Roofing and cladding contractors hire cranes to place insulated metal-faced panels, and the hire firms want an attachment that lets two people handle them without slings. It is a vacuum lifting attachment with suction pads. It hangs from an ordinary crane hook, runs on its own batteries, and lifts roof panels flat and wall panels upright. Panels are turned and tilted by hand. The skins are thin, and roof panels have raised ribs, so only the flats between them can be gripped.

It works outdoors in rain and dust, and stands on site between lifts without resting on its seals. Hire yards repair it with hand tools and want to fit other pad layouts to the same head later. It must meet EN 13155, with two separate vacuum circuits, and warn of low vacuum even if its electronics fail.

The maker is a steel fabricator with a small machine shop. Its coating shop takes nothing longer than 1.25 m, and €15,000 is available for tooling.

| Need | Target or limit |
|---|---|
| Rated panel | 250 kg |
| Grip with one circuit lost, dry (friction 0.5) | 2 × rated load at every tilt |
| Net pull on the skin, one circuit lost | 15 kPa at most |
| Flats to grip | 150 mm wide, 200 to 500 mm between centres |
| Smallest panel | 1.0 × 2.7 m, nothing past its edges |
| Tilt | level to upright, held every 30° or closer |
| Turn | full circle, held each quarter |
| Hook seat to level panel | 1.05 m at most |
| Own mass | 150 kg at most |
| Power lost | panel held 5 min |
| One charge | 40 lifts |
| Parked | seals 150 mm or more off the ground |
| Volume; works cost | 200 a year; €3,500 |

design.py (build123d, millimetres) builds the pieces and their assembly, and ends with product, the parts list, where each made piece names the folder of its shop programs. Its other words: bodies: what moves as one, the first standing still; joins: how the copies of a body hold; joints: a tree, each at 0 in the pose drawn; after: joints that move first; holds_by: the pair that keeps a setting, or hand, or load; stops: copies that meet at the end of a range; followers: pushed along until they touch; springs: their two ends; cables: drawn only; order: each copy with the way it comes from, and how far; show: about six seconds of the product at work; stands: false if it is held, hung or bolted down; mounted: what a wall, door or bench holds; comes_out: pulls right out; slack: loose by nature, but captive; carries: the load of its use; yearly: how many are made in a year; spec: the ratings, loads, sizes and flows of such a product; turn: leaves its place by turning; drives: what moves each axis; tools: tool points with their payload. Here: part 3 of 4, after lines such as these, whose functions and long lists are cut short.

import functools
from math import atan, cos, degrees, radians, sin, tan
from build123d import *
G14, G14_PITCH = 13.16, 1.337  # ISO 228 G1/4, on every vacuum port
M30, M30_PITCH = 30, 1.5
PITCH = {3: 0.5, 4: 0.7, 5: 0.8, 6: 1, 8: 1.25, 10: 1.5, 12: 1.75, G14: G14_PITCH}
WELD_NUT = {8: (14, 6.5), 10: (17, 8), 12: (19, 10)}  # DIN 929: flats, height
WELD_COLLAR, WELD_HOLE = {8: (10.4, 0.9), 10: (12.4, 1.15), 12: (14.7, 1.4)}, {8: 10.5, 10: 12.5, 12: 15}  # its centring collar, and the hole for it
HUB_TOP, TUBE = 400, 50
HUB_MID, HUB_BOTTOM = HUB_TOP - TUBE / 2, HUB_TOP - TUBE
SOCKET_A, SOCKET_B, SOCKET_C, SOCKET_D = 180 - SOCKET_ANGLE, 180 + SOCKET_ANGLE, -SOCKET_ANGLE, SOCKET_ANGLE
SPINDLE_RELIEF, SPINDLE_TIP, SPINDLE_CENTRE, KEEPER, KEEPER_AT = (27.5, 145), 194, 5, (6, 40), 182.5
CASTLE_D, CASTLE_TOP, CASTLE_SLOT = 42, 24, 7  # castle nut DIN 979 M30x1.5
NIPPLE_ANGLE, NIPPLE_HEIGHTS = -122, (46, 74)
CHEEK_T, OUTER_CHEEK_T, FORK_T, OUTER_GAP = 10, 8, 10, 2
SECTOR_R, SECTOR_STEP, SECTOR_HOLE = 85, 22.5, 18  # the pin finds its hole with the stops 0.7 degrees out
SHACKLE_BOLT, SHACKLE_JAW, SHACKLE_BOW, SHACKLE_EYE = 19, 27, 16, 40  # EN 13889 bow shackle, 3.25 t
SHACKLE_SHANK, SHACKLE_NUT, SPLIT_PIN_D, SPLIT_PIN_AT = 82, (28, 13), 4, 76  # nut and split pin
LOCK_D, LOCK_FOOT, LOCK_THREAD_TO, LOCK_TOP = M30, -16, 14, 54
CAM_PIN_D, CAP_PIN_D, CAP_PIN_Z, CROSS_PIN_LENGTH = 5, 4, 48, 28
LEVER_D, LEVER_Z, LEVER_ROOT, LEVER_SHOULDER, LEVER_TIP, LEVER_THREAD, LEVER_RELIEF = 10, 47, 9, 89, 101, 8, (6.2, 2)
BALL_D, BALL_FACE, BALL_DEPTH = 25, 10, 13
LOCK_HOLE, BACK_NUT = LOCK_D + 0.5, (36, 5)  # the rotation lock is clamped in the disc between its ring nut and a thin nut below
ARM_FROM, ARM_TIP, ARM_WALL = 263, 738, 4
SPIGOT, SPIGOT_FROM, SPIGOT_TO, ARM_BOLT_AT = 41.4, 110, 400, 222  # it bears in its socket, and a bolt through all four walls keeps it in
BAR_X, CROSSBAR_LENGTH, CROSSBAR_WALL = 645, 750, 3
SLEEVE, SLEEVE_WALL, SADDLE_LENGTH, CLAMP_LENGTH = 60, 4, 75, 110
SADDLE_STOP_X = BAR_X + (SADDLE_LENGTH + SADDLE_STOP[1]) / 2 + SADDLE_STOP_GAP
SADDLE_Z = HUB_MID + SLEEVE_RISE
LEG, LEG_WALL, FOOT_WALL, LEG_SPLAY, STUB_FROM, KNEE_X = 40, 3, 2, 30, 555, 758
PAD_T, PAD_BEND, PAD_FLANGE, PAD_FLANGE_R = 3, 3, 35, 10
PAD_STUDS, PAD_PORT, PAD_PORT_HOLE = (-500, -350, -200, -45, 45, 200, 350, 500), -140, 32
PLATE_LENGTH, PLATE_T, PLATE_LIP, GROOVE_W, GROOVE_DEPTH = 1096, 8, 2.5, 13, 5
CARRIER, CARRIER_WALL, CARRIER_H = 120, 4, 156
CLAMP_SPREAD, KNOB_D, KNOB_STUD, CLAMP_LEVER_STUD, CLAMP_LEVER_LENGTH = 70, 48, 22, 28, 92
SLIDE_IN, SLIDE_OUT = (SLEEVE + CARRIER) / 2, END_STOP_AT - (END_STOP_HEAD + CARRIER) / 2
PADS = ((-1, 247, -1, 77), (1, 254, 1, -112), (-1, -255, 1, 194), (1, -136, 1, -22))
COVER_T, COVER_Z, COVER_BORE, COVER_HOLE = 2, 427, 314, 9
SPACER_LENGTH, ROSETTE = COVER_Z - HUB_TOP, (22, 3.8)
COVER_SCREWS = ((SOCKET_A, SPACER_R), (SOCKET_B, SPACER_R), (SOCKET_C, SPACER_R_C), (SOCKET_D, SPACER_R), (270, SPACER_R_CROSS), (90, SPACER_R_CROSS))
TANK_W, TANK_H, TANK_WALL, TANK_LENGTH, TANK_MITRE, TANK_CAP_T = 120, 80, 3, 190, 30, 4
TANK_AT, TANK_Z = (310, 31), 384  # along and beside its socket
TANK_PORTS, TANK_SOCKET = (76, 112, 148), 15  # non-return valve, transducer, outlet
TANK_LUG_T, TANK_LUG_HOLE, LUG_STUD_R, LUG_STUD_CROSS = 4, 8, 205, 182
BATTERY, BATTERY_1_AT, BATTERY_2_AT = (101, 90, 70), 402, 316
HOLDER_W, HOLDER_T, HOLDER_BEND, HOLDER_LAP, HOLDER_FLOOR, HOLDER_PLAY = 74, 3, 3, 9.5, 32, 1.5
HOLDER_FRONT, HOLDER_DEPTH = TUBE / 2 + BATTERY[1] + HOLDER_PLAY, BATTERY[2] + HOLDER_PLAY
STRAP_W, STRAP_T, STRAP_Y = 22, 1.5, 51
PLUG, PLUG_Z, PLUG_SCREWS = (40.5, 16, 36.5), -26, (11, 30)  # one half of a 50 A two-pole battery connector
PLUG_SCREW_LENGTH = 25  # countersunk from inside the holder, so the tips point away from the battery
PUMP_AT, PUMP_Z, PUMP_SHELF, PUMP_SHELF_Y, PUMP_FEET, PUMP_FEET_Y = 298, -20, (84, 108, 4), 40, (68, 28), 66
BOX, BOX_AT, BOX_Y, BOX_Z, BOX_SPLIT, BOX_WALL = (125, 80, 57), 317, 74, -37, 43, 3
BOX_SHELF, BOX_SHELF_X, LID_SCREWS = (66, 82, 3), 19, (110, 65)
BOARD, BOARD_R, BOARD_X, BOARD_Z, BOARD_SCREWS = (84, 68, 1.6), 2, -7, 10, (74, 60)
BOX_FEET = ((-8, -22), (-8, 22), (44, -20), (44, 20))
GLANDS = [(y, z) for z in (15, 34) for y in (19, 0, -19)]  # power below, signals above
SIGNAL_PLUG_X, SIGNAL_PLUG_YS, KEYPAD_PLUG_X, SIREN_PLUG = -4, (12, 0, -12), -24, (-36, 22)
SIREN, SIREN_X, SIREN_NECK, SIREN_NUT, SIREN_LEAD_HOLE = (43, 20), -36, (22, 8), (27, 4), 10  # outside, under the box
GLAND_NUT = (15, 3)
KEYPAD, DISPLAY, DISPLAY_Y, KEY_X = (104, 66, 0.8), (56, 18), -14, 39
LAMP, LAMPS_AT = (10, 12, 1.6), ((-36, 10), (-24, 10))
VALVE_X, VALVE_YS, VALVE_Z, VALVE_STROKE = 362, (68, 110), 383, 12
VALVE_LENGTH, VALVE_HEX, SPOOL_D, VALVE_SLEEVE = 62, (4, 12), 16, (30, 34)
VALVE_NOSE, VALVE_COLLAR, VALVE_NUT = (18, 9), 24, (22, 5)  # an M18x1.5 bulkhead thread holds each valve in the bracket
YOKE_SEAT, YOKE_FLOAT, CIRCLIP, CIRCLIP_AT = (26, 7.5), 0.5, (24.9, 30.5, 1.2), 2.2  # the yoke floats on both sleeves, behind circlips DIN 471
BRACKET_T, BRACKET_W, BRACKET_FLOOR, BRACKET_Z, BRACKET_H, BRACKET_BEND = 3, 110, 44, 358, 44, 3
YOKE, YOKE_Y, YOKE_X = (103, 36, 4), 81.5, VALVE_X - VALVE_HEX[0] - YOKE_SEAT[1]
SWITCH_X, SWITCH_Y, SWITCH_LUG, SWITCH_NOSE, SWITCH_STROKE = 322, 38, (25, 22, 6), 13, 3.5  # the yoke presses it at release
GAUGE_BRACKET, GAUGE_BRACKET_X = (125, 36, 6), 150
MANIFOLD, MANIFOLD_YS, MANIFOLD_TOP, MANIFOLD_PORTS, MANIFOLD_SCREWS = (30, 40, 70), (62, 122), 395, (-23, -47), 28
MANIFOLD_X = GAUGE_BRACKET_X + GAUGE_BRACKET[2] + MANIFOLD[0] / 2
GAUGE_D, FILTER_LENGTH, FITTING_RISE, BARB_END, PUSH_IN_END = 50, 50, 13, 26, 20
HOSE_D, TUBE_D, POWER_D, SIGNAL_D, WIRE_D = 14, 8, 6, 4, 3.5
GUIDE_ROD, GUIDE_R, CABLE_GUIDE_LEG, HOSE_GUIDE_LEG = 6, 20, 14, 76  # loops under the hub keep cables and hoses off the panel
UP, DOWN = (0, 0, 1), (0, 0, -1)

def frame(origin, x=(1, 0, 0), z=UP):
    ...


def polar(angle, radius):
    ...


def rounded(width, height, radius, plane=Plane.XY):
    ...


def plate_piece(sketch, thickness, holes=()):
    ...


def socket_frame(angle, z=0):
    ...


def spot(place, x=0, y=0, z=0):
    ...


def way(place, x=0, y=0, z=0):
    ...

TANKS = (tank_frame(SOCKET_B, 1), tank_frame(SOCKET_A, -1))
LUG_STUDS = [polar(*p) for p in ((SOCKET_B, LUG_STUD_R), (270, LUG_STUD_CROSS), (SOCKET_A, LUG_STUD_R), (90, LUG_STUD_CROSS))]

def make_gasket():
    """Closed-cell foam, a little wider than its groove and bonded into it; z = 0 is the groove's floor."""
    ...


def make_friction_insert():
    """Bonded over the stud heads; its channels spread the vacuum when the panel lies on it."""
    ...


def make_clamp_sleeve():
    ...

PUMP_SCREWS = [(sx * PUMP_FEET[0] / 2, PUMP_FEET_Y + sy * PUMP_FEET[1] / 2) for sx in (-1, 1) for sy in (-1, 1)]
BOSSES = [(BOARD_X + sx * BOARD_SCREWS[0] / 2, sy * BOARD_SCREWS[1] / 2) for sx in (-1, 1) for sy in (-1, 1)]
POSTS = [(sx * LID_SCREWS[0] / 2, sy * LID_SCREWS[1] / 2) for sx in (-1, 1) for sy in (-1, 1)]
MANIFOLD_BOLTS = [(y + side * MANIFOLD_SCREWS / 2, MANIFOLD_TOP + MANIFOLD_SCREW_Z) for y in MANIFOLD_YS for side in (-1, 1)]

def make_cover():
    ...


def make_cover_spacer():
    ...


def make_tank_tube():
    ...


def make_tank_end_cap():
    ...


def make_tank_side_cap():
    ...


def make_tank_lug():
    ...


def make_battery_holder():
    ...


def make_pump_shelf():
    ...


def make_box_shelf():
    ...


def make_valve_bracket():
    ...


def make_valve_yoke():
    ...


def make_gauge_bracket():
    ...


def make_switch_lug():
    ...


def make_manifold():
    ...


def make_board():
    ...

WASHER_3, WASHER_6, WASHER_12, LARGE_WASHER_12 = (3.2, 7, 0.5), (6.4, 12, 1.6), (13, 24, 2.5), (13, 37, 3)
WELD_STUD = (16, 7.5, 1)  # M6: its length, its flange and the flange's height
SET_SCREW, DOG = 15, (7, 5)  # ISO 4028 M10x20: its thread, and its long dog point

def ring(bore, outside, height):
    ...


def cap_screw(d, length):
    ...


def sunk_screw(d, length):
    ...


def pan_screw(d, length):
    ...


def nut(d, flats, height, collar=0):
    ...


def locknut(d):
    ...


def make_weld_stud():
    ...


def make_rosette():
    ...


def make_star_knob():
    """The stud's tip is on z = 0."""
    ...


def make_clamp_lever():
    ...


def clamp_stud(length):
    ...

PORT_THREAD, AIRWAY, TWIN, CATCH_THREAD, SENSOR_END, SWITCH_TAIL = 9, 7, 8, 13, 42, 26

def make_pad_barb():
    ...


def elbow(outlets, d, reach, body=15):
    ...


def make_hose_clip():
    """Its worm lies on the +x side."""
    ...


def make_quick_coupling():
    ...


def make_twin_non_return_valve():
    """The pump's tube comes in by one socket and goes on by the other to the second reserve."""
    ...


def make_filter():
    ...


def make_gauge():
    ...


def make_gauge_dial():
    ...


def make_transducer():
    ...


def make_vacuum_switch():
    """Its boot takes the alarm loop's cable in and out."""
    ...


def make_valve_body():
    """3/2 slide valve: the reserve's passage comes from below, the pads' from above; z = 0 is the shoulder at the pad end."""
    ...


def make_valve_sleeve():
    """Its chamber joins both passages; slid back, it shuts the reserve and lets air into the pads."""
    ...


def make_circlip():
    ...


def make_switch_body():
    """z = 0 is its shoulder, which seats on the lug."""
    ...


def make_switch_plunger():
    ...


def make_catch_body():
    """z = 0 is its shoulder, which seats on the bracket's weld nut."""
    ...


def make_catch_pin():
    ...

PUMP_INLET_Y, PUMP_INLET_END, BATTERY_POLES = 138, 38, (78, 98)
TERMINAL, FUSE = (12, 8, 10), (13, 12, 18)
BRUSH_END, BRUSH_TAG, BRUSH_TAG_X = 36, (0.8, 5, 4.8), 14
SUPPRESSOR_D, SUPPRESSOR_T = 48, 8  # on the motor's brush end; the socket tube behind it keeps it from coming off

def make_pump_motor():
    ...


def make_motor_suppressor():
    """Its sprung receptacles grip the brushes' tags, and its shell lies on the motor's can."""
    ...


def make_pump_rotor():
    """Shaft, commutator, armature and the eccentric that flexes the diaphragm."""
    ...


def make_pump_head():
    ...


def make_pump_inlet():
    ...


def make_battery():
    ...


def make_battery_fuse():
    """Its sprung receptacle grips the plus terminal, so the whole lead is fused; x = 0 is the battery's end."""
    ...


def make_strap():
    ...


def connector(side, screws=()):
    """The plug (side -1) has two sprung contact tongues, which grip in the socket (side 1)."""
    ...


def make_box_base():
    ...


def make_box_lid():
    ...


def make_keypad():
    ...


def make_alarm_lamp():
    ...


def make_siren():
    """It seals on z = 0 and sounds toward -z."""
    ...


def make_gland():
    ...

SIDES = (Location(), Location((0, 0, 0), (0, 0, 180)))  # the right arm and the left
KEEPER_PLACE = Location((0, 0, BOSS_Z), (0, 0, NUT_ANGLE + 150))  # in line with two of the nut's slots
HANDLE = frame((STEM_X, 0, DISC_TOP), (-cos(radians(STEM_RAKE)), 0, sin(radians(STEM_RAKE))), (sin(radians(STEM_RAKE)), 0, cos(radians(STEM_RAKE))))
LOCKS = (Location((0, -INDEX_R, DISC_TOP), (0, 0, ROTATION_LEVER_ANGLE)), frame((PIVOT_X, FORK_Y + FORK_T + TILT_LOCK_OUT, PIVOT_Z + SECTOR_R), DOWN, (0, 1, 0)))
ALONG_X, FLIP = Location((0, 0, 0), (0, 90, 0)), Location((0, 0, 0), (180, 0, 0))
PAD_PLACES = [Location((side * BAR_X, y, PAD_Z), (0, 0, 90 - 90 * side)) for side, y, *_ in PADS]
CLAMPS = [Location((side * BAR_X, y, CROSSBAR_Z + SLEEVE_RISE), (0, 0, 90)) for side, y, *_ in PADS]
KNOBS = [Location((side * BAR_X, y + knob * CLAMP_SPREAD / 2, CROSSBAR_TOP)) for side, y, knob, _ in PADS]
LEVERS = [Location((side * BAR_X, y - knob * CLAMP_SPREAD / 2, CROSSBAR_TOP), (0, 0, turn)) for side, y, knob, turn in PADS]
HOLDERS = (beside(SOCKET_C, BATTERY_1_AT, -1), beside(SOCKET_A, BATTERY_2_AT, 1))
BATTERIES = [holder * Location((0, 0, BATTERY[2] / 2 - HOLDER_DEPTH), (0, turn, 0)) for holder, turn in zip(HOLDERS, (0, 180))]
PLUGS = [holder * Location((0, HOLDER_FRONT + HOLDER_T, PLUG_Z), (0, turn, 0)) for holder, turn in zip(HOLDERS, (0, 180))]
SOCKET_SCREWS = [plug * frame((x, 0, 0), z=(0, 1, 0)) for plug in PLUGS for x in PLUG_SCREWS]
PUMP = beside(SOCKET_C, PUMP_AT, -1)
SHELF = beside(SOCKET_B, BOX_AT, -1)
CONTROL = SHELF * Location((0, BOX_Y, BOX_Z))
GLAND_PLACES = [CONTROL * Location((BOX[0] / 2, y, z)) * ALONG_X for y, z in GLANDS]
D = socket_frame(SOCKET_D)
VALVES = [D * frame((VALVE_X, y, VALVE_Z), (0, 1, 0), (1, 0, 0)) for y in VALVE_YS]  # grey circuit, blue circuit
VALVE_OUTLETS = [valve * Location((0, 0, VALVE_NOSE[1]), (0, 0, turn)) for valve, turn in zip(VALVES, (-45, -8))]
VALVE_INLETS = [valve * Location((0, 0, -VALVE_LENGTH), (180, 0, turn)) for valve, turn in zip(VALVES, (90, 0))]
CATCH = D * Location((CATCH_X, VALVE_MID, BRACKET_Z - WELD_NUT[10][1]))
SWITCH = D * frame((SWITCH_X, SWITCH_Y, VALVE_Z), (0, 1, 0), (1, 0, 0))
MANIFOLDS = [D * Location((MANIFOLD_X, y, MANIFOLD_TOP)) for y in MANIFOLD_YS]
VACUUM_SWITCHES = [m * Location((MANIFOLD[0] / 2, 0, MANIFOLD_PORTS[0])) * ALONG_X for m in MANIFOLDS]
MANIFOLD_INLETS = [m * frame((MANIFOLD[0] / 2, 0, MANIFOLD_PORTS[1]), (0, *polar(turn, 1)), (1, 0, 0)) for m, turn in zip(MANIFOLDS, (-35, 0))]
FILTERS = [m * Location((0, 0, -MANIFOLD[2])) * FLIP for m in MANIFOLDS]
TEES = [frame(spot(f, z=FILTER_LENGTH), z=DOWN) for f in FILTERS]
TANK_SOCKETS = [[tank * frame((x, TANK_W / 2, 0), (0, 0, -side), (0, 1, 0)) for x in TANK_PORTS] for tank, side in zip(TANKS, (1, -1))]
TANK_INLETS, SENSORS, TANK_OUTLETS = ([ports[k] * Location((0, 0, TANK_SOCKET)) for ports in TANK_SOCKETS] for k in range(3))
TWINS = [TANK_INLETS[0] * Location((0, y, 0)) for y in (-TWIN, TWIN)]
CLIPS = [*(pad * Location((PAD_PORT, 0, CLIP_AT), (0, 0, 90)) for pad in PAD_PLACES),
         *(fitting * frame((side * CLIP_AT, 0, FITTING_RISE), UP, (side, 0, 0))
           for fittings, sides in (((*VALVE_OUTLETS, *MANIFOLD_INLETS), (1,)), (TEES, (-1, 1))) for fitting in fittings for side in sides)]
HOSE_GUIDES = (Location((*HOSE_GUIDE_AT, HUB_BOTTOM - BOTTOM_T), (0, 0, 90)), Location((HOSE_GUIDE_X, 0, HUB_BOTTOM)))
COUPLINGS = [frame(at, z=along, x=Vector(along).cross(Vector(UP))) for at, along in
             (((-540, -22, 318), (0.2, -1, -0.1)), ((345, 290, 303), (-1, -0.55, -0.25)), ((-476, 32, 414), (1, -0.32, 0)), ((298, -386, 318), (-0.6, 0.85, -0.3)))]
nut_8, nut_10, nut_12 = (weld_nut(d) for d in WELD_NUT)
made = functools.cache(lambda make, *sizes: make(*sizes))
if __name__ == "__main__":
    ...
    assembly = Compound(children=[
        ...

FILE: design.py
        *[pad * Pos(0, 0, GROOVE_DEPTH - PLATE_T) * made(make_gasket) for pad in PAD_PLACES],  # Gasket
        *[pad * Pos(0, 0, -PLATE_T) * made(make_friction_insert) for pad in PAD_PLACES],  # Friction insert
        *[pad * Pos(x, 0, -PLATE_T) * FLIP * made(sunk_screw, 6, 30) for pad in PAD_PLACES for x in PAD_STUDS],  # Pad stud
        *[pad * Pos(x, 0, PAD_T) * made(ring, *WASHER_6) for pad in PAD_PLACES for x in PAD_STUDS],  # Pad washer
        *[pad * Pos(x, 0, PAD_T + WASHER_6[2]) * made(locknut, 6) for pad in PAD_PLACES for x in PAD_STUDS],  # Pad nut
        *[pad * Pos(PAD_PORT, 0) * made(make_pad_barb) for pad in PAD_PLACES],  # Pad barb
        *[clamp * made(make_clamp_sleeve) for clamp in CLAMPS],  # Clamp sleeve
        *[clamp * Pos(side * CLAMP_SPREAD / 2, 0, SLEEVE / 2) * nut_10 for clamp in CLAMPS for side in (-1, 1)],  # Weld nut M10
        *[side * Pos(BAR_X, 0, SADDLE_Z + SLEEVE / 2) * nut_10 for side in SIDES],  # Weld nut M10

        *[knob * made(make_star_knob) for knob in KNOBS],  # Star knob
        *[knob * made(clamp_stud, KNOB_STUD) for knob in KNOBS],  # Knob stud
        *[lever * made(make_clamp_lever) for lever in LEVERS],  # Clamp lever
        *[lever * made(clamp_stud, CLAMP_LEVER_STUD) for lever in LEVERS],  # Lever stud
        Pos(0, 0, COVER_Z) * make_cover(),  # Cover-1
        *[Pos(*polar(*p), HUB_TOP) * made(make_cover_spacer) for p in COVER_SCREWS],  # Cover spacer
        *[Pos(*polar(*p), COVER_Z + COVER_T) * made(make_rosette) for p in COVER_SCREWS],  # Cover washer
        *[Pos(*polar(*p), COVER_Z + COVER_T + ROSETTE[1]) * made(sunk_screw, 6, 16) for p in COVER_SCREWS],  # Cover screw
        *[tank * made(make_tank_tube) for tank in TANKS],  # Tank tube
        *[tank * frame((TANK_LENGTH, 0, 0), (0, 1, 0), (1, 0, 0)) * made(make_tank_end_cap) for tank in TANKS],  # Tank end cap
        *[tank * Rot(0, 0, -TANK_MITRE) * frame((0, 0, 0), (0, 1, 0), (-1, 0, 0)) * made(make_tank_side_cap) for tank in TANKS],  # Tank side cap
        *[tank * Pos(0, 0, z) * made(make_tank_lug) for tank, z in zip(TANKS, (HUB_TOP - TANK_Z, TANK_Z - HUB_TOP - TANK_LUG_T))],  # Tank lug
        *[port * made(ring, G14, 20, TANK_SOCKET) for ports in TANK_SOCKETS for port in ports],  # Tank socket
        *[Pos(*p, HUB_TOP) * made(make_weld_stud) for p in LUG_STUDS],  # Tank stud
        *[Pos(*p, HUB_TOP + TANK_LUG_T) * made(ring, *WASHER_6) for p in LUG_STUDS],  # Tank washer
        *[Pos(*p, HUB_TOP + TANK_LUG_T + WASHER_6[2]) * made(locknut, 6) for p in LUG_STUDS],  # Tank nut
        TANK_INLETS[0] * make_twin_non_return_valve(),  # Twin non-return valve-1
        TANK_INLETS[1] * elbow((1,), 14, PUSH_IN_END, 18),  # Non-return valve-1
        *[port * made(elbow, (1,), 13, PUSH_IN_END) for port in (*TANK_OUTLETS, *VALVE_INLETS)],  # Tube elbow
        *[port * made(elbow, (1,), HOSE_D, BARB_END) for port in (*VALVE_OUTLETS, *MANIFOLD_INLETS)],  # Hose elbow
        *[tee * made(elbow, (-1, 1), HOSE_D, BARB_END) for tee in TEES],  # Hose tee
        *[place * made(make_hose_clip) for place in CLIPS],  # Hose clip
        *[place * made(make_quick_coupling) for place in COUPLINGS],  # Quick coupling
        D * Pos(0, 0, BRACKET_Z) * make_valve_bracket(),  # Valve bracket-1
        *[valve * made(make_valve_body) for valve in VALVES],  # Valve body
        *[valve * Pos(0, 0, BRACKET_T) * made(nut, VALVE_NOSE[0], *VALVE_NUT) for valve in VALVES],  # Valve nut
        *[valve * Pos(0, 0, -VALVE_HEX[0]) * made(make_valve_sleeve) for valve in VALVES],  # Valve sleeve
        D * frame((YOKE_X, 0, VALVE_Z), (0, 1, 0), (1, 0, 0)) * make_valve_yoke(),  # Valve yoke-1
        *[valve * Location((0, 0, -VALVE_HEX[0] - CIRCLIP_AT - CIRCLIP[2])) * made(make_circlip) for valve in VALVES],  # Circlip
        SWITCH * Pos(-SWITCH_Y, 0) * make_switch_lug(),  # Switch lug-1
        SWITCH * make_switch_body(),  # Switch body-1
        SWITCH * make_switch_plunger(),  # Switch plunger-1
        CATCH * Pos(0, 0, WELD_NUT[10][1]) * FLIP * nut_10,  # Catch nut-1
        CATCH * make_catch_body(),  # Catch body-1
        CATCH * make_catch_pin(),  # Catch pin-1
        D * frame((GAUGE_BRACKET_X, 0, HUB_MID), (0, 1, 0), (1, 0, 0)) * make_gauge_bracket(),  # Gauge bracket-1
        *[m * made(make_manifold) for m in MANIFOLDS],  # Manifold
        *[D * Pos(MANIFOLD_X + MANIFOLD[0] / 2, y, z) * ALONG_X * made(cap_screw, 5, 35) for y, z in MANIFOLD_BOLTS],  # Manifold screw
        *[m * made(make_gauge) for m in MANIFOLDS],  # Gauge
        *[m * made(make_gauge_dial) for m in MANIFOLDS],  # Gauge dial
        *[place * made(make_transducer) for place in SENSORS],  # Transducer
        *[place * made(make_vacuum_switch) for place in VACUUM_SWITCHES],  # Vacuum switch
        *[place * made(make_filter) for place in FILTERS],  # Filter
        PUMP * Pos(0, 0, -TUBE - PUMP_SHELF[2]) * make_pump_shelf(),  # Pump shelf-1
        PUMP * make_pump_motor(),  # Pump motor-1
        PUMP * make_motor_suppressor(),  # Motor suppressor-1
        PUMP * make_pump_rotor(),  # Pump rotor-1
        PUMP * make_pump_head(),  # Pump head-1
        PUMP * make_pump_inlet(),  # Pump inlet-1
        *[PUMP * Pos(x, y, 3 - TUBE) * made(cap_screw, 4, 14) for x, y in PUMP_SCREWS],  # Pump screw
        *[PUMP * Pos(x, y, -TUBE - PUMP_SHELF[2]) * FLIP * made(locknut, 4) for x, y in PUMP_SCREWS],  # Pump nut
        *[holder * made(make_battery_holder) for holder in HOLDERS],  # Battery holder
        *[place * made(make_battery) for place in BATTERIES],  # Battery
        *[place * Pos(-BATTERY[0] / 2, BATTERY_POLES[0]) * made(make_battery_fuse) for place in BATTERIES],  # Battery fuse
        *[holder * Pos(0, STRAP_Y, -HOLDER_DEPTH / 2) * made(make_strap) for holder in HOLDERS],  # Strap
        *[plug * made(connector, 1, PLUG_SCREWS) for plug in PLUGS],  # Battery socket
        *[plug * made(connector, -1) for plug in PLUGS],  # Battery plug
        *[place * Pos(0, 0, -HOLDER_T) * FLIP * made(sunk_screw, 3, PLUG_SCREW_LENGTH) for place in SOCKET_SCREWS],  # Socket screw
        *[place * Pos(0, 0, PLUG[1]) * made(ring, *WASHER_3) for place in SOCKET_SCREWS],  # Socket washer
        *[place * Pos(0, 0, PLUG[1] + WASHER_3[2]) * made(locknut, 3) for place in SOCKET_SCREWS],  # Socket nut
        SHELF * Pos(0, 0, BOX_Z - BOX_SHELF[2]) * make_box_shelf(),  # Box shelf-1
        CONTROL * make_box_base(),  # Box base-1
        *[CONTROL * Pos(x, y, -BOX_SHELF[2]) * FLIP * made(cap_screw, 4, 8) for x, y in BOX_FEET],  # Box screw
        CONTROL * Pos(BOARD_X, 0, BOARD_Z) * make_board(),  # Board-1
        *[CONTROL * Pos(x, y, BOARD_Z + BOARD[2]) * made(pan_screw, 3, 6) for x, y in BOSSES],  # Board screw
        *[place * made(make_gland) for place in GLAND_PLACES],  # Gland
        *[place * Location((0, 0, -BOX_WALL), (180, 0, 0)) * made(nut, 12, *GLAND_NUT) for place in GLAND_PLACES],  # Gland nut
        CONTROL * Pos(SIREN_X, 0) * make_siren(),  # Siren-1
        CONTROL * Pos(SIREN_X, 0, BOX_WALL) * nut(SIREN_NECK[0], *SIREN_NUT),  # Siren nut-1
        CONTROL * Pos(0, 0, BOX_SPLIT) * make_box_lid(),  # Box lid-1
        *[CONTROL * Pos(x, y, BOX[2] - 3.5) * made(pan_screw, 4, 20) for x, y in POSTS],  # Lid screw
        CONTROL * Pos(0, 0, BOX[2]) * make_keypad(),  # Keypad-1
        *[CONTROL * Pos(x, y, BOX[2] + KEYPAD[2]) * made(make_alarm_lamp) for x, y in LAMPS_AT],  # Alarm lamp
        CONTROL * Pos(0, DISPLAY_Y, BOX[2] - 5) * plate_piece(rounded(*DISPLAY, 2), 5 + KEYPAD[2]),  # Display-1
    ])


# ================================================================ hoses and cables
def cable(d, finish, corners, first="hub", last="hub"):
    """A hose or cable from one body to another through its corners, each rounded as widely as its neighbours allow."""
    corners = [Vector(corner) for corner in corners]
    legs = [b - a for a, b in zip(corners, corners[1:])]
    turns = [0, *(tan(radians(a.get_angle(b)) / 2) for a, b in zip(legs, legs[1:])), 0]
    room = [leg.length / max(a + b, 1e-6) for leg, a, b in zip(legs, turns, turns[1:])]
    stations = [(corners[0], legs[0])]
    for k in range(1, len(legs)):
        reach = turns[k] * min(room[k - 1], room[k], 12 * d)
        stations += [(corners[k] - legs[k - 1].normalized() * reach, legs[k - 1]), (corners[k] + legs[k].normalized() * reach, legs[k])]
    stations.append((corners[-1], legs[-1]))
    stations = [s for s, before in zip(stations, [None, *stations]) if before is None or (s[0] - before[0]).length > 0.5]
    bodies = [first, *["hub"] * (len(stations) - 2), last]
    return {"d": d, "finish": finish, "through": [[body, list(at), list(along.normalized())] for body, (at, along) in zip(bodies, stations)]}


def leaving(fitting, mouth, straight):
    return [spot(fitting, x, 0, FITTING_RISE) for x in (mouth, mouth + straight)]


def dropping(corners, z):
    return [*corners, Vector(corners[-1].X, corners[-1].Y, z)]


def suction(fitting):
    return dropping([spot(fitting, PUSH_IN_END, 0, FITTING_RISE)], SUCTION_Z)


def threaded(place, *ys):
    return [spot(place, 0, y, -HOSE_GUIDE_LEG - GUIDE_R + HOSE_D) for y in ys]


def pad_hose(k, finish, rise, before, lead_in, lead_out, after, tee, side):
    barb = spot(PAD_PLACES[k], PAD_PORT, 0, BARB_END)
    coupling = [spot(COUPLINGS[k], z=z) for z in (-30 - lead_in, -30, 30, 30 + lead_out)]
    return (cable(HOSE_D, finish, [barb, barb + Vector(0, 0, rise), *before, *coupling[:2]], f"pad {k + 1}", f"coupling {k + 1}"),
            cable(HOSE_D, finish, [*coupling[2:], *after, *leaving(tee, side * BARB_END, side * 70)[::-1]], f"coupling {k + 1}"))


def from_box(k, straight, z):
    """From its plug on the board, out through a gland and down under the frame."""
    y, height = GLANDS[k]
    inside = [(BOARD_X + BOARD[0] / 2 + 1, y, height)] if k < 3 else [*((SIGNAL_PLUG_X, SIGNAL_PLUG_YS[k - 3], rise) for rise in (BOARD_Z + 9, height)), (BOX[0] / 4, y, height)]
    return dropping([*(spot(CONTROL, *p) for p in inside), spot(GLAND_PLACES[k], z=-8), spot(GLAND_PLACES[k], z=22), spot(GLAND_PLACES[k], z=22 + straight)], z)


def from_sensor(place, straight, x=0):
    return [spot(place, x, 0, SENSOR_END + z) for z in (0, straight)]


def from_socket(k):
    return dropping([spot(PLUGS[k], PLUG[0] + x, PLUG[1] / 2) for x in (0, 22)], POWER_Z)


BLUE, GREY, BLACK = "#2b7fc0 plastic", "#a9b6c2 plastic", "black rubber"
SIGNAL_Z, POWER_Z, RESERVE_Z, SUCTION_Z, HOSE_Z = 337, 326, 314, 300, TEES[0].position.Z - FITTING_RISE  # layers under the hub
HOSES = [
    # Grey circuit: pads C and A. Blue circuit: pads B and D. Pad, coupling, tee, filter, manifold, slide valve, reserve, non-return valve, pump.
    *pad_hose(0, GREY, 85, [(-570, 150, 332)], 38, 48, [(-425, -75, HOSE_Z), (-300, 52, HOSE_Z), *threaded(HOSE_GUIDES[0], 60, -60)], TEES[0], -1),
    *pad_hose(1, BLUE, 75, [], 55, 45, [], TEES[1], 1),
    *pad_hose(2, BLUE, 115, [(-535, -95, 426)], 80, 85, [(-270, 5, 412), (-165, 55, 412), (-165, 55, HOSE_Z)], TEES[1], -1),
    *pad_hose(3, GREY, 75, [(494, -250, 318), (428, -392, 330)], 44, 45, threaded(HOSE_GUIDES[1], -80, 50), TEES[0], 1),
    cable(HOSE_D, GREY, [*leaving(VALVE_OUTLETS[0], BARB_END, 42), (205, 365, 335), (100, 345, 312), *leaving(MANIFOLD_INLETS[0], BARB_END, 110)[::-1]]),
    cable(HOSE_D, BLUE, [*leaving(VALVE_OUTLETS[1], BARB_END, 32), (115, 350, 362), *leaving(MANIFOLD_INLETS[1], BARB_END, 62)[::-1]]),
    cable(TUBE_D, BLUE, [*leaving(VALVE_INLETS[0], PUSH_IN_END, 49), (170, 60, RESERVE_Z), (60, -120, RESERVE_Z), *leaving(TANK_OUTLETS[0], PUSH_IN_END, 52)[::-1]]),
    cable(TUBE_D, BLUE, [*leaving(VALVE_INLETS[1], PUSH_IN_END, 22), (112, 285, 372), (70, 255, 320), *leaving(TANK_OUTLETS[1], PUSH_IN_END, 48)[::-1]]),
    cable(TUBE_D, BLUE, [*suction(TWINS[1]), *suction(TANK_INLETS[1])[::-1]]),
    cable(TUBE_D, BLUE, [*(spot(PUMP, PUMP_INLET_END + x, PUMP_INLET_Y, PUMP_Z) for x in (0, 60)), (40, -215, SUCTION_Z), *suction(TWINS[0])[::-1]]),
]
# Each battery has a 15 A fuse on its plus terminal; it is unplugged, unstrapped and slid out for charging.
# Rails. VBAT: 12 V from battery 1 by gland 2 to J1 and a 5 A fuse, which a stalled pump (9 A) blows; it feeds the pump (4 A) by Q1, J3, gland 3 and the suppressor on its brushes, on 2 x 1.5 mm2.
# VCTL: 12 V, 0.3 A, from battery 2 by gland 1 to J2, or from VBAT, through diodes and the main switch Q3; it feeds the regulator, the siren (J9), the alarm lamps (J6)
# and, each through its own resistor, the reserves' transducers (J4 by gland 6, J5 by gland 4).
# +5V: 0.05 A from U1, for the controller U2 and the keypad's display (J6); it stays inside the box.
# The alarm loop runs from J8 by gland 5 through both vacuum switches to the valve's switch. At release that bridges them; at suction it switches the lifter on.
# Siren and lamps are on unless the loop is shut and the controller keeps them off. No valve is electric, so a loss of power vents nothing.
WIRING = [
    cable(POWER_D, BLACK, [*from_box(0, 24, POWER_Z), *from_socket(1)[::-1]]),
    cable(POWER_D, BLACK, [*from_box(1, 24, POWER_Z), (150, -70, POWER_Z), (*polar(SOCKET_C, 340), POWER_Z), *from_socket(0)[::-1]]),
    cable(POWER_D, BLACK, [*from_box(2, 24, POWER_Z), (100, -90, POWER_Z), *dropping([spot(PUMP, x, BRUSH_END - SUPPRESSOR_T / 2, PUMP_Z) for x in (SUPPRESSOR_D / 2, 54)], POWER_Z)[::-1]]),
    cable(SIGNAL_D, BLACK, [*from_box(5, 32, SIGNAL_Z), *dropping(from_sensor(SENSORS[0], 13), SIGNAL_Z)[::-1]]),
    cable(SIGNAL_D, BLACK, [*from_box(3, 32, SIGNAL_Z), *dropping(from_sensor(SENSORS[1], 13), SIGNAL_Z)[::-1]]),
    cable(SIGNAL_D, BLACK, [*from_box(4, 32, SIGNAL_Z), (-40, 58, SIGNAL_Z), (*polar(SOCKET_D - 5, 250), SIGNAL_Z), *dropping(from_sensor(VACUUM_SWITCHES[1], 28, 2.5), SIGNAL_Z)[::-1]]),
    cable(SIGNAL_D, BLACK, [*from_sensor(VACUUM_SWITCHES[1], 18, -2.5), *from_sensor(VACUUM_SWITCHES[0], 18, -2.5)[::-1]]),
    cable(SIGNAL_D, BLACK, [*from_sensor(VACUUM_SWITCHES[0], 28, 2.5), *(spot(SWITCH, z=-SWITCH_TAIL - z) for z in (14, 0))]),
    cable(WIRE_D, BLACK, [spot(CONTROL, *p) for p in ((SIREN_X, 0, SIREN_NECK[1]), (SIREN_X, 0, 34), (*SIREN_PLUG, 34), (*SIREN_PLUG, BOARD_Z + 9))]),
    *(cable(WIRE_D, BLACK, [spot(plug, -PLUG[0], PLUG[1] / 2, z), spot(plug, -x, PLUG[1] / 2, z), spot(battery, -x, pole), spot(battery, -BATTERY[0] / 2 - end, pole)])
      for plug, battery in zip(PLUGS, BATTERIES) for pole, z, x, end in zip(BATTERY_POLES, (8, -8), (77, 70), (FUSE[0], TERMINAL[0] / 2))),
    cable(SIGNAL_D, "grey plastic", [spot(CONTROL, KEYPAD_PLUG_X, DISPLAY_Y, z) for z in (BOX[2] - 5, BOARD_Z + 9)]),
]


# ================================================================ the product
S355, S235, ALLOY, FREE, ALUMINIUM = "structural steel S355", "mild steel S235", "alloy steel 42CrMo4", "free-cutting steel 11SMnPb30", "aluminium 6061-T6"
ZINC, YELLOW, RED = "zinc steel", "#f7cf12 paint", "#b8202c paint"


def own(material, finish, *names):
    return {name: {"folder": name.lower().replace(" ", "_"), "material": material, "finish": finish} for name in names}


def buy(what, finish=None, material=None, grams=None, threads=None, **more):
    given = dict(finish=finish, material=material, grams=grams, threads=threads, **more)
    return {"bought": what, **{key: value for key, value in given.items() if value}}


def male(d, start, end, pitch=None):
    return {"male": True, "d": d, "pitch": pitch or PITCH[d], "from": start if isinstance(start, tuple) else (0, 0, start), "to": end if isinstance(end, tuple) else (0, 0, end)}


def female(*thread):
    return {**male(*thread), "male": False}


def copies(name, *numbers):
    return [f"{name}-{n}" for n in numbers]


def each(name, count, after=0):
    return copies(name, *range(after + 1, after + count + 1))


def put(names, towards=None, travel=None, **more):
    step = {"put": [names] if isinstance(names, str) else names, **more}
    return {**step, "from": list(towards), "travel": travel} if towards is not None else step


def group(name, *steps):
    return {"group": name, "steps": list(steps)}


def listed(steps):
    return [name for step in steps for name in (listed(step["steps"]) if "group" in step else step["put"]) if not name.startswith("@")]


def inside(name, from_wall, along):
    """A weld nut comes along its tube, and then goes into its hole."""
    return put(name, path=[list(Vector(from_wall) * 2), list(along)])


def out_of(place, x=0, y=0, z=1):
    return way(place, x, y, z)


PORT = [male(G14, 0, -PORT_THREAD)]
VALVE, BEARING, PUMP_UNIT = "3/2 hand slide valve G1/4 with bulkhead thread", "taper roller bearing 32007 X, 35 x 62 x 18", "diaphragm vacuum pump with DC motor 12 V 48 W, 1.5 m3/h, -85 kPa"
CONNECTOR, GAUGE, KEYS, CATCH_UNIT = "battery connector, two poles, 50 A, keyed", "vacuum gauge 50, -1 to 0 bar, G1/4 at the back", "membrane keypad with 5 V display and 12 V alarm lamps", "spring index plunger M10x1, pin 5"
KNOB_UNIT, LEVER_UNIT = "star knob 48 with M10 stud", "adjustable clamp lever 92 with M10 stud"
SWITCH_UNIT = "sprung plunger switch M10x1, changeover, IP67, 24 V 1 A"
PIECES = {
    **own(S355, ZINC, "Mast tube", "Eye plate", "Fork plate", "Lock fork plate", "Disc", "Bearing housing", "Inner cheek", "Sector", "Outer cheek", "Stop bar", "Lug", "Rib",
          "Hub boss", "Index plate", "Bottom plate", "Diagonal socket", "Cross socket", "Inline socket", "Arm", "Arm spigot", "Saddle", "Crossbar", "Carrier", "Clamp sleeve",
          "Saddle stop", "Lock cap", "Lock lever", "Battery holder", "Leg stub", "Leg post"),
    **own(S235, ZINC, "Handle stem", "Handle head", "Handle bar", "Socket tab", "Leg foot", "Left brace", "Right brace",
          "Pad back", "Valve bracket", "Valve yoke", "Gauge bracket", "Switch lug", "Pump shelf", "Box shelf", "Cover spacer", "Cable guide", "Hose guide"),
    **own(S235, YELLOW, "Cover", "Tank tube", "Tank end cap", "Tank side cap", "Tank lug"),
    **own(ALLOY, ZINC, "Spindle", "Pivot pin", "Lock pin", "Lock body"),
    **own("stainless spring steel 301", "stainless steel", "Saddle gib"),
    **own(FREE, ZINC, "Dust cap"),
    **own("phosphor bronze", "bronze", "Pivot bush"),
    **own("stainless steel 304", "stainless steel", "Lock spring"),
    **own(ALUMINIUM, "aluminium", "Manifold"),
    **own("aluminium 5052-H32", "black anodised aluminium", "Seal plate"),
    **own("foam", "black foam", "Gasket"),
    **own("rubber EPDM", BLACK, "Friction insert"),
    **own("FR4", "green", "Board"),
    "Shackle bow": buy("bow of a bolt-type shackle EN 13889, 3.25 t", ZINC, "steel", 430),
    "Shackle bolt": buy("shackle bolt 3/4 UNC", RED, "steel", 240, [male(SHACKLE_BOLT, -58, -SHACKLE_SHANK, 2.54)]),
    "Shackle nut": buy("shackle nut 3/4 UNC", RED, "steel", 40, [female(SHACKLE_BOLT, 0, SHACKLE_NUT[1], 2.54)]),
    "Split pin": buy("split pin ISO 1234, 4 x 32", ZINC, "steel", set=True),
    "Safety pin": buy("wire safety pin 1.6 with ring", ZINC, "spring steel", 3),
    "Pivot washer": buy("large washer ISO 7093, 13 x 37 x 3", ZINC, "steel"),
    "Pivot shim": buy("shim washer DIN 988, 20 x 28 x 1", "stainless steel", "stainless steel"),
    **{name: buy(standard, ZINC) for name, standard in {
        "Pivot bolt": "ISO4017 M12x60", "Locknut M12": "ISO7040 M12", "Arm bolt": "ISO4017 M12x65", "Arm washer": "ISO7089 M12", "Leg bolt": "ISO4017 M12x25", "Leg washer": "ISO7089 M12",
        "Handle screw": "ISO4762 M8x16", "End stop": "ISO4762 M8x16", "Pad stud": "ISO10642 M6x30",
        "Pad washer": "ISO7089 M6", "Pad nut": "ISO7040 M6", "Tank washer": "ISO7089 M6", "Tank nut": "ISO7040 M6", "Cover screw": "ISO10642 M6x16", "Manifold screw": "ISO4762 M5x35",
        "Pump screw": "ISO4762 M4x14", "Pump nut": "ISO10511 M4", "Box screw": "ISO4762 M4x8",
        "Socket screw": "ISO10642 M3x25", "Socket washer": "ISO7089 M3", "Socket nut": "ISO10511 M3", "Board screw": "ISO7045 M3x6", "Lid screw": "ISO7045 M4x20"}.items()},
    "Gland": buy("GLAND M12"),
    "Gland nut": buy("gland lock nut M12x1.5", "nickel", "brass", threads=[female(12, 0, GLAND_NUT[1], 1.5)]),
    "Siren": buy("panel siren M22, 12 V 30 mA, 100 dB at 1 m, IP65", "black plastic", "PA6", 30, [male(SIREN_NECK[0], 0, SIREN_NECK[1], 1.5)]),
    "Siren nut": buy("panel nut M22x1.5", "black plastic", "PA6", threads=[female(SIREN_NECK[0], 0, SIREN_NUT[1], 1.5)]),
    "Saddle screw": buy("set screw with dog point ISO 4028 M10x20", ZINC, "steel", threads=[male(10, 0, -SET_SCREW)]),
    "Tank stud": buy("weld stud ISO 13918 M6x16", ZINC, "steel", threads=[male(6, WELD_STUD[2], WELD_STUD[0])]),
    "Catch nut": buy("weld nut DIN 929 M10x1", ZINC, "steel", threads=[female(10, -WELD_COLLAR[10][1], WELD_NUT[10][1], 1)]),
    "Cover washer": buy("countersunk finishing washer M6 x 22", "aluminium", "aluminium"),
    **{f"Weld nut M{d}": buy(f"weld nut DIN 929 M{d}", ZINC, "steel", threads=[female(d, -WELD_COLLAR[d][1], height)]) for d, (_, height) in WELD_NUT.items()},
    "Grease nipple": buy("flush grease nipple DIN 3405 M6", ZINC, "steel", threads=[male(6, 0, -6)]),
    "Grip": buy("handle grip for 22 tube", BLACK, "rubber", 55),
    "Ring nut": buy("slotted lock nut KM6, M30x1.5", ZINC, "steel", threads=[female(M30, 0, 7, M30_PITCH)]),
    "Back nut": buy("thin lock nut M30x1.5, 36 across flats, 5 high", ZINC, "steel", threads=[female(M30, 0, BACK_NUT[1], M30_PITCH)]),
    "Ball knob": buy("ball knob DIN 319, 25, M8", "black plastic", "bakelite", 11, [female(LEVER_THREAD, -BALL_FACE, BALL_DEPTH - BALL_FACE)]),
    "Lip seal": buy("shaft seal DIN 3760, 45 x 62 x 7", BLACK, "rubber NBR", 14),
    "Bearing cone": buy(BEARING, "steel", "bearing steel", 150), "Bearing cup": buy(BEARING, "steel", "bearing steel", 70),
    "Spindle nut": buy("castle nut DIN 979 M30x1.5", ZINC, "steel", threads=[female(M30, 0, CASTLE_TOP, M30_PITCH)]),
    **{name: buy(f"coiled spring pin ISO 8748, {d} x {length}", "stainless steel", "stainless steel")
       for name, (d, length) in {"Keeper pin": KEEPER, "Cam pin": (CAM_PIN_D, CROSS_PIN_LENGTH), "Cap pin": (CAP_PIN_D, CROSS_PIN_LENGTH)}.items()},
    "Star knob": buy(KNOB_UNIT, "#26262c plastic", "PA6", 25), "Knob stud": buy(KNOB_UNIT, ZINC, "steel", threads=[male(10, 0, KNOB_STUD - 2)]),
    "Clamp lever": buy(LEVER_UNIT, "#26262c plastic", "PA6", 45), "Lever stud": buy(LEVER_UNIT, ZINC, "steel", threads=[male(10, 0, CLAMP_LEVER_STUD - 2)]),
    "Pad barb": buy("hose tail G1/4 for 8 x 14 hose", "nickel", "brass", 25, PORT),
    "Hose clip": buy("worm-drive hose clip DIN 3017, 10 to 16", "stainless steel", "stainless steel", 10),
    "Hose elbow": buy("swivel elbow G1/4 for 8 x 14 hose", "nickel", "brass", 45, PORT),
    "Hose tee": buy("swivel tee G1/4 for 8 x 14 hose", "nickel", "brass", 60, PORT),
    "Tube elbow": buy("swivel push-in elbow G1/4 for 8 tube", "nickel", "brass", 30, PORT),
    "Non-return valve": buy("elbow non-return valve G1/4 for 8 tube", "nickel", "brass", 40, PORT),
    "Twin non-return valve": buy("elbow non-return valve G1/4 with twin socket for 8 tube", "nickel", "brass", 55, PORT),
    "Quick coupling": buy("quick coupling with plug, bore 7, crimped in the hose", "nickel", "brass", 90),
    "Tank socket": buy("weld socket G1/4", YELLOW, "steel", threads=[female(G14, 0, TANK_SOCKET)]),
    "Filter": buy("in-line vacuum filter with water trap G1/4, 40 micron", "grey plastic", "PA6", 45, [*PORT, female(G14, FILTER_LENGTH, FILTER_LENGTH - PORT_THREAD - 1)]),
    "Gauge": buy(GAUGE, "stainless steel", "stainless steel", 90, PORT), "Gauge dial": buy(GAUGE, "white plastic", "aluminium", 5),
    "Transducer": buy("vacuum transducer, supply 8 to 30 V, 0.5 to 4.5 V for -1 to 0 bar, G1/4", "stainless steel", "stainless steel", 45, PORT),
    "Vacuum switch": buy("vacuum switch G1/4, closed beyond -60 kPa, 24 V 1 A", "nickel", "brass", 55, PORT),
    "Switch body": buy(SWITCH_UNIT, "nickel", "brass", 20, [male(10, 0, SWITCH_NOSE, 1)]), "Switch plunger": buy(SWITCH_UNIT, "stainless steel", "stainless steel", 2),
    "Valve body": buy(VALVE, "nickel", "brass", 100, [female(G14, VALVE_NOSE[1], VALVE_NOSE[1] - PORT_THREAD - 0.5), female(G14, -VALVE_LENGTH, PORT_THREAD + 0.5 - VALVE_LENGTH),
                                                      male(VALVE_NOSE[0], 0, VALVE_NOSE[1], 1.5)]),
    "Valve nut": buy("bulkhead nut M18x1.5", "nickel", "brass", threads=[female(VALVE_NOSE[0], 0, VALVE_NUT[1], 1.5)]),
    "Circlip": buy("circlip DIN 471, 26 x 1.2", "stainless steel", "stainless steel"),
    "Valve sleeve": buy(VALVE, "#a5203a paint", "aluminium", 35),
    "Catch body": buy(CATCH_UNIT, ZINC, "steel", 12, [male(10, 0, CATCH_THREAD, 1)]), "Catch pin": buy(CATCH_UNIT, "black plastic", "steel", 12),
    "Pump motor": buy(PUMP_UNIT, "steel", "steel", 520), "Pump rotor": buy(PUMP_UNIT, "copper", "steel", 330),
    "Pump head": buy(PUMP_UNIT, "black plastic", "PA6-GF30", 250), "Pump inlet": buy(PUMP_UNIT, "nickel", "brass", 15),
    "Motor suppressor": buy("push-on suppression filter for a brushed motor, 12 V 10 A: a choke in each lead, 4.7 nF from each brush to the can, 100 nF across", "nickel", "brass", 30),
    "Battery": buy("sealed lead battery 12 V 5 Ah, 90 x 70 x 101, with booted terminals", "#30323a plastic", "ABS", 1700),
    "Battery fuse": buy("push-on terminal fuse holder with 15 A mini blade fuse", "black plastic", "PA6", 6),
    "Strap": buy("hook-and-loop strap 22 wide", "black fabric", "fabric", 10, flexible=True),
    "Battery socket": buy(CONNECTOR, "#c42a35 plastic", "PC", 35), "Battery plug": buy(CONNECTOR, "#c42a35 plastic", "PC", 35),
    "Box base": buy("enclosure IP65, 125 x 80 x 57: base with brass inserts", "#dcdde2 plastic", "PC", 100,
                    [*(female(4, (x, y, BOX_SPLIT), (x, y, BOX_SPLIT - 12)) for x, y in POSTS), *(female(3, (x, y, BOARD_Z), (x, y, BOARD_Z - 6)) for x, y in BOSSES),
                     *(female(4, (x, y, 0), (x, y, 6)) for x, y in BOX_FEET)]),
    "Box lid": buy("enclosure IP65, 125 x 80 x 57: lid with gasket", "#dcdde2 plastic", "PC", 50),
    "Keypad": buy(KEYS, "#eceef2 plastic", "PET", 8), "Display": buy(KEYS, "#1c1c22 plastic", "PC", 10), "Alarm lamp": buy(KEYS, "white plastic", "PC"),
}

for name, thread in {"Spindle": male(M30, SPINDLE_RELIEF[1], SPINDLE_TIP, M30_PITCH), "Lock body": male(M30, LOCK_FOOT, LOCK_THREAD_TO, M30_PITCH),
                     "Lock lever": male(LEVER_THREAD, LEVER_SHOULDER + LEVER_RELIEF[1], LEVER_TIP),
                     "Lock fork plate": female(M30, (0, SECTOR_R, 0), (0, SECTOR_R, FORK_T), M30_PITCH)}.items():
    PIECES[name]["threads"] = [thread]

TWO, FOUR = (1, 2), (1, 2, 3, 4)
X, Y = Vector(1, 0, 0), Vector(0, 1, 0)
OUTWARD, ALONG_D = (X, -X), way(D, 1)
SADDLES, BARS = ([f"{name}-{1 if side > 0 else 2}" for side, *_ in PADS] for name in ("Saddle", "Crossbar"))
LEG_TRAVEL = ARM_TIP - STUB_FROM + 10
HUB_FRAME = [
    put("Index plate-1"), put("Hub boss-1", DOWN, 40), put([*each("Diagonal socket", 4), *each("Cross socket", 2), *each("Inline socket", 2)], DOWN, 80),
    put("Bottom plate-1", DOWN, 30), put([*each("Socket tab", 4), *each("Weld nut M12", 2)], UP, 30), put(["Valve bracket-1", "Gauge bracket-1", "Switch lug-1"], UP, 80),
    put("Catch nut-1", DOWN, 20), put("Pump shelf-1", DOWN, 30), put("Box shelf-1", UP, 60), *(put(f"Battery holder-{n}", UP, 100) for n in TWO),
    put([*each("Cover spacer", 6), *each("Tank stud", 4)], UP, 30), put([*each("Cable guide", 2), *each("Hose guide", 2)], DOWN, 30)]
EQUIPMENT = [
    *(step for n, tank, valve in zip(TWO, TANKS, ("Twin non-return valve-1", "Non-return valve-1")) for step in (
        group(f"reserve {n}", put(f"Tank tube-{n}"), put(f"Tank end cap-{n}", way(tank, 1), 20), put(f"Tank side cap-{n}", way(tank, -1), 20),
              put(each("Tank socket", 3, 3 * n - 3), way(tank, 0, 1), 20), put(f"Tank lug-{n}", way(tank, 0, 1), 20),
              *(put(fitting, way(tank, 0, 1), 20) for fitting in (valve, f"Tube elbow-{n}", f"Transducer-{n}"))),
        put(f"@reserve {n}", UP, 100))),
    put(each("Tank washer", 4), UP, 20), put(each("Tank nut", 4), UP, 20),
    *(step for n in TWO for step in (
        put(f"Manifold-{n}", UP, 100), put(each("Manifold screw", 2, 2 * n - 2), ALONG_D, 40), put(f"Hose elbow-{n + 2}", ALONG_D, 15), put(f"Vacuum switch-{n}", ALONG_D, 15),
        put(f"Filter-{n}", DOWN, 15), put(f"Hose tee-{n}", DOWN, 15), put([f"Gauge-{n}", f"Gauge dial-{n}"], UP, 15))),
    group("valves", put("Valve yoke-1"), *(put([f"Valve body-{n}", f"Valve sleeve-{n}"], -ALONG_D, 30) for n in TWO), put(each("Circlip", 2), ALONG_D, 25),
          put(copies("Tube elbow", 3, 4), -ALONG_D, 15)),
    put("@valves", path=[list(-ALONG_D * (VALVE_NOSE[1] + 0.5)), [0, 0, 60]]), put(each("Valve nut", 2), ALONG_D, 10), put(each("Hose elbow", 2), ALONG_D, 15),
    put(["Catch body-1", "Catch pin-1"], DOWN, 25), put(["Switch body-1", "Switch plunger-1"], -ALONG_D, 25),
    *(put(f"Hose clip-{n}", out_of(CLIPS[n - 1]), 12) for n in range(5, len(CLIPS) + 1)),
    group("pump", put(["Pump motor-1", "Pump rotor-1", "Pump head-1", "Pump inlet-1"]), put("Motor suppressor-1", way(PUMP, 0, -1), 10)),
    put("@pump", UP, 80), put(each("Pump screw", 4), UP, 16), put(each("Pump nut", 4), DOWN, 10),
    *(step for n, holder, angle in zip(TWO, HOLDERS, (SOCKET_C, SOCKET_A)) for step in (
        put(f"Battery socket-{n}", way(holder, 0, 1), 20), put(each("Socket screw", 2, 2 * n - 2), path=[list(way(holder, 0, -28)), list(way(socket_frame(angle), 125))]),
        *(put(each(name, 2, 2 * n - 2), way(holder, 0, 1), 10) for name in ("Socket washer", "Socket nut")),
        group(f"pack {n}", put(f"Battery-{n}"), put(f"Battery fuse-{n}", way(BATTERIES[n - 1], -1), 10)), put(f"@pack {n}", way(socket_frame(angle), 1), 125), put(f"Strap-{n}", in_place="tied"),
        put(f"Battery plug-{n}", way(PLUGS[n - 1], -1), 20))),
    group("control box", put("Box base-1"), put("Siren-1", DOWN, 12), put("Siren nut-1", UP, 10), put(each("Gland", 6), way(CONTROL, 1), 12), put(each("Gland nut", 6), way(CONTROL, -1), 8),
          put("Board-1", UP, 50), put(each("Board screw", 4), UP, 10),
          put("Box lid-1", UP, 20), put(each("Lid screw", 4), UP, 24), put(["Keypad-1", "Display-1", *each("Alarm lamp", 2)], UP, 10)),
    put("@control box", UP, 70), put(each("Box screw", 4), DOWN, 12),
    put("Cover-1", UP, 120), put(each("Cover washer", 6), UP, 10), put(each("Cover screw", 6), UP, 20)]
DISC = [
    put("Disc-1"), put("Bearing housing-1", UP, 30), put(each("Stop bar", 2), UP, 20), put("Lug-1", UP, 70), put("Handle stem-1", UP, 30),
    inside("Weld nut M8-1", Y, way(HANDLE, 40)), put("Rib-1", UP, 70),
    put(["Inner cheek-1", "Sector-1"], UP, 30), put(each("Outer cheek", 2), UP, 30), put(each("Grease nipple", 2), (*polar(NIPPLE_ANGLE, 1), 0), 7),
    put(["Bearing cup-1", "Bearing cone-1"], DOWN, 35), put("Lip seal-1", DOWN, 15)]
HANDLE_PARTS = [put("Handle head-1"), put("Handle bar-1", Y, 250), put("Grip-1", Y, 120), put("Grip-2", -Y, 120)]
MAST = [put("Mast tube-1"), put("Eye plate-1", UP, 140), put("Fork plate-1", -Y, 20), put("Lock fork plate-1", Y, 20), put("Pivot bush-1", Y, 15), put("Pivot bush-2", -Y, 15)]


def lock_build(n):
    """Each lock is pinned on the bench, with its cap on an anvil, and is fitted whole."""
    out, lever, across = (out_of(LOCKS[n - 1], *axis) for axis in (UP, (1, 0, 0), (0, 1, 0)))
    return [group(f"cap {n}", put(f"Lock cap-{n}"), put(f"Lock lever-{n}", lever, 12), put(f"Ball knob-{n}", lever, 15)),
            group(f"lock {n}", put(f"Lock body-{n}"), put(f"Ring nut-{n}", -out, 30), put(f"Lock spring-{n}", -out, 45), put(f"Lock pin-{n}", -out, 80),
                  put(f"@cap {n}", out, 45), put([f"Cam pin-{n}", f"Cap pin-{n}"], across, 32))]


def leg_build(n):
    out = OUTWARD[n - 1]
    return group(f"leg {n}", put(f"Leg post-{n}"), put(f"Leg stub-{n}", -out, 40), inside(f"Weld nut M12-{n + 2}", DOWN, -out * 40), put(f"Leg foot-{n}", DOWN, 30),
                 put([f"Left brace-{n}", f"Right brace-{n}"], out + Vector(0, 0, 0.6), 60))


def side_steps(n):
    """The crossbar goes on over the arm's spigot, before the arm is bolted into the hub."""
    out = OUTWARD[n - 1]
    return [group(f"arm {n}", put(f"Arm-{n}"), put(f"Arm spigot-{n}", -out, 150), put(f"Saddle stop-{n}", DOWN, 20)),
            group(f"crossbar {n}", put(f"Crossbar-{n}"), put(f"Saddle-{n}", UP, 20), put(f"Weld nut M10-{n + 8}", UP, 20),
                  *(inside(f"Weld nut M8-{k + 1}", DOWN, Y * (30 * y / abs(y))) for k, (_, y, *_), bar in zip(FOUR, PADS, BARS) if bar == f"Crossbar-{n}")),
            group(f"side {n}", put(f"@arm {n}"), put(f"@crossbar {n}", -out, SADDLE_STOP_X - SPIGOT_FROM), put(f"Saddle gib-{n}", out, 80), put(f"Saddle screw-{n}", UP, 25)),
            put(f"@side {n}", out, 160), put(f"Arm washer-{n}", DOWN, 10), put(f"Arm bolt-{n}", DOWN, 70),
            leg_build(n), put(f"@leg {n}", out, LEG_TRAVEL), put(f"Leg washer-{n}", UP, 10), put(f"Leg bolt-{n}", UP, 30)]


def pad_fasteners(name, n):
    return each(name, len(PAD_STUDS), len(PAD_STUDS) * (n - 1))


def pad_build(n):
    return [group(f"seal {n}", put(f"Seal plate-{n}"), put(pad_fasteners("Pad stud", n), DOWN, 35), put(f"Friction insert-{n}", DOWN, 15), put(f"Gasket-{n}", DOWN, 15)),
            group(f"pad {n}", put(f"Pad back-{n}"), put(f"Carrier-{n}", UP, 40), put(f"@seal {n}", DOWN, 30), put(pad_fasteners("Pad washer", n), UP, 25),
                  put(pad_fasteners("Pad nut", n), UP, 25), put(f"Pad barb-{n}", UP, 15), put(f"Hose clip-{n}", UP, 15))]


def clamp_build(n):
    return [group(f"clamp {n}", put(f"Clamp sleeve-{n}"), put(each("Weld nut M10", 2, 2 * n - 2), UP, 15))]


def pad_steps(n):
    y = PADS[n - 1][1]
    return [*pad_build(n), *clamp_build(n), put([f"@pad {n}", f"@clamp {n}"], Y * (y / abs(y)), CROSSBAR_LENGTH / 2 + CARRIER - abs(y)),
            put([f"Star knob-{n}", f"Knob stud-{n}"], UP, 25), put([f"Clamp lever-{n}", f"Lever stud-{n}"], UP, 25), put(f"End stop-{n}", UP, 15), put(f"Quick coupling-{n}", UP if COUPLINGS[n - 1].position.Z > HUB_TOP else DOWN, 20)]


ORDER = [
    *HUB_FRAME, put("Spindle-1", DOWN, 205), *EQUIPMENT,
    *lock_build(1), group("disc", *DISC, put("@lock 1", UP, 35), put("Back nut-1", DOWN, 25)),
    put("@disc", UP, 135), put(["Bearing cup-2", "Bearing cone-2"], UP, 80), put("Lip seal-2", UP, 50), put("Dust cap-1", UP, 60), put("Spindle nut-1", UP, 35),
    put("Keeper pin-1", way(KEEPER_PLACE, 1), 45),
    group("mast", *MAST), put("@mast", UP, 150), put(each("Pivot shim", 2), X, 70),
    *(step for n, out in zip(TWO, (-Y, Y)) for step in (put(f"Pivot pin-{n}", out, 35), put(f"Pivot washer-{2 * n}", out, 8), put(f"Pivot bolt-{n}", out, 65),
                                                       put(f"Pivot washer-{2 * n - 1}", -out, 25), put(f"Locknut M12-{n}", -out, 22))),
    *lock_build(2), put("@lock 2", Y, 35), group("handle", *HANDLE_PARTS), put("@handle", way(HANDLE, 1), 55), put("Handle screw-1", -Y, 20),
    *(step for n in TWO for step in side_steps(n)), *(step for n in FOUR for step in pad_steps(n)),
    put("Shackle bow-1", UP, 70), put("Shackle bolt-1", -Y, 90), put("Shackle nut-1", Y, 25), put("Split pin-1", -X, 35), put("Safety pin-1", in_place="threaded")]

BODIES = {
    "hook": ["Shackle bow-1", "Shackle bolt-1", "Shackle nut-1", "Split pin-1"],
    "mast": [*listed(MAST), "Safety pin-1", "Lock body-2", "Ring nut-2", "Lock spring-2"],
    "disc": [*(name for name in listed(DISC) if name != "Bearing cone-1"), "Bearing cup-2", "Lip seal-2", *listed(HANDLE_PARTS), "Handle screw-1", "Lock body-1", "Ring nut-1", "Back nut-1", "Lock spring-1",
             *each("Pivot pin", 2), *each("Pivot shim", 2), *each("Pivot washer", 4), *each("Pivot bolt", 2), *each("Locknut M12", 2)],
    **{name: [f"{piece}-{n}" for piece in ("Lock pin", "Lock cap", "Cam pin", "Cap pin", "Lock lever", "Ball knob")] for n, name in zip(TWO, ("rotation lock", "tilt lock"))},
    **{f"coupling {n}": [f"Quick coupling-{n}"] for n in FOUR},
    **{f"leg {n}": listed([leg_build(n)]) for n in TWO}, **{f"leg bolt {n}": [f"Leg bolt-{n}"] for n in TWO},
    "valve": ["Valve yoke-1", *each("Valve sleeve", 2), *each("Circlip", 2)], "catch": ["Catch pin-1"], "valve switch": ["Switch plunger-1"], "pump rotor": ["Pump rotor-1"],
    **{f"clamp {n}": listed(clamp_build(n)) for n in FOUR}, **{f"pad {n}": listed(pad_build(n)) for n in FOUR},
    **{f"knob {n}": [f"Star knob-{n}", f"Knob stud-{n}"] for n in FOUR}, **{f"lever {n}": [f"Clamp lever-{n}", f"Lever stud-{n}"] for n in FOUR}}
BODIES["hub"] = [name for name in listed(ORDER) if not any(name in body for body in BODIES.values())]

TUBES = [*each("Diagonal socket", 4), *each("Cross socket", 2), *each("Inline socket", 2)]
WELDS = [  # MAG fillet welds in jigs; each spigot is welded all round at its arm's mouth, and plug welded; the studs are drawn-arc welded
    *(("Mast tube-1", name) for name in ("Eye plate-1", "Fork plate-1", "Lock fork plate-1")),
    *(("Disc-1", name) for name in ("Bearing housing-1", "Inner cheek-1", "Sector-1", "Lug-1", "Rib-1", "Handle stem-1", *each("Outer cheek", 2), *each("Stop bar", 2))),
    ("Lug-1", "Bearing housing-1"), ("Rib-1", "Bearing housing-1"), ("Rib-1", "Handle stem-1"), ("Handle head-1", "Handle bar-1"), ("Handle stem-1", "Weld nut M8-1"),
    *((plate, name) for plate in ("Index plate-1", "Bottom plate-1") for name in ("Hub boss-1", *TUBES)), *zip(each("Socket tab", 4), TUBES),
    ("Battery holder-2", TUBES[0]), ("Box shelf-1", TUBES[1]), ("Battery holder-1", TUBES[2]), ("Pump shelf-1", TUBES[2]), ("Valve bracket-1", TUBES[3]), ("Gauge bracket-1", TUBES[3]),
    *zip(each("Cover spacer", 6), TUBES), *zip(each("Tank stud", 4), (TUBES[k] for k in (1, 4, 0, 5))), ("Catch nut-1", "Valve bracket-1"), ("Switch lug-1", TUBES[3]),
    *((name, "Bottom plate-1") for name in (*each("Cable guide", 2), "Hose guide-1")), ("Hose guide-2", "Inline socket-1"),
    *(pair for n in TWO for pair in (
        (f"Inline socket-{n}", f"Weld nut M12-{n}"), (f"Arm-{n}", f"Arm spigot-{n}"), (f"Saddle-{n}", f"Crossbar-{n}"), (f"Saddle-{n}", f"Weld nut M10-{n + 8}"),
        (f"Arm-{n}", f"Saddle stop-{n}"),  # on the three sides away from the saddle
        (f"Lock cap-{n}", f"Lock lever-{n}"), (f"Leg post-{n}", f"Leg stub-{n}"), (f"Leg stub-{n}", f"Weld nut M12-{n + 2}"), (f"Leg post-{n}", f"Leg foot-{n}"),
        *((f"{brace} brace-{n}", f"Leg {part}-{n}") for brace in ("Left", "Right") for part in ("post", "foot")),
        *((f"Tank tube-{n}", name) for name in (f"Tank end cap-{n}", f"Tank side cap-{n}", f"Tank lug-{n}", *each("Tank socket", 3, 3 * n - 3))))),
    *(pair for n in FOUR for pair in ((f"Pad back-{n}", f"Carrier-{n}"), (BARS[n - 1], f"Weld nut M8-{n + 1}"), *((f"Clamp sleeve-{n}", name) for name in each("Weld nut M10", 2, 2 * n - 2))))]
PRESSED = [("Pivot bush-1", "Fork plate-1"), ("Pivot bush-2", "Lock fork plate-1"), ("Spindle-1", "Hub boss-1"), ("Keeper pin-1", "Spindle-1"),
           *(pair for n in TWO for pair in ((f"Bearing cup-{n}", "Bearing housing-1"), (f"Lip seal-{n}", "Bearing housing-1"), (f"Bearing cone-{n}", "Spindle-1"), (f"Grip-{n}", "Handle bar-1"))),
           *((f"{pin} pin-{n}", f"Lock {part}-{n}") for n in TWO for pin in ("Cam", "Cap") for part in ("cap", "pin")),
           *(pair for n in TWO for pair in ((f"Battery plug-{n}", f"Battery socket-{n}"), (f"Battery fuse-{n}", f"Battery-{n}"))), ("Motor suppressor-1", "Pump motor-1")]
BONDED = [*((f"Friction insert-{n}", f"Seal plate-{n}") for n in FOUR),  # over its whole back, which seals the stud holes
          *((f"Gasket-{n}", f"Seal plate-{n}") for n in FOUR), ("Keypad-1", "Box lid-1")]  # by their self-adhesive backs
CLIPPED = [*zip(each("Hose clip", len(CLIPS)), (*each("Pad barb", 4), *each("Hose elbow", 4), *copies("Hose tee", 1, 1, 2, 2)))]
TRAVELS = [sorted(y / abs(y) * end - y for end in (SLIDE_IN, SLIDE_OUT)) for _, y, *_ in PADS]
LOOSE, UNSCREWED, RATED_KG = 90, 24 * 360, 250


def clamps(turn):
    return {f"{part} {n}": turn for n in FOUR for part in ("knob", "lever")}


def floats(rise):
    return {f"float {n}": rise for n in FOUR}


product = {
    "name": "Vacuum panel lifter",
    "yearly": 200,
    "pieces": PIECES,
    "bodies": BODIES,
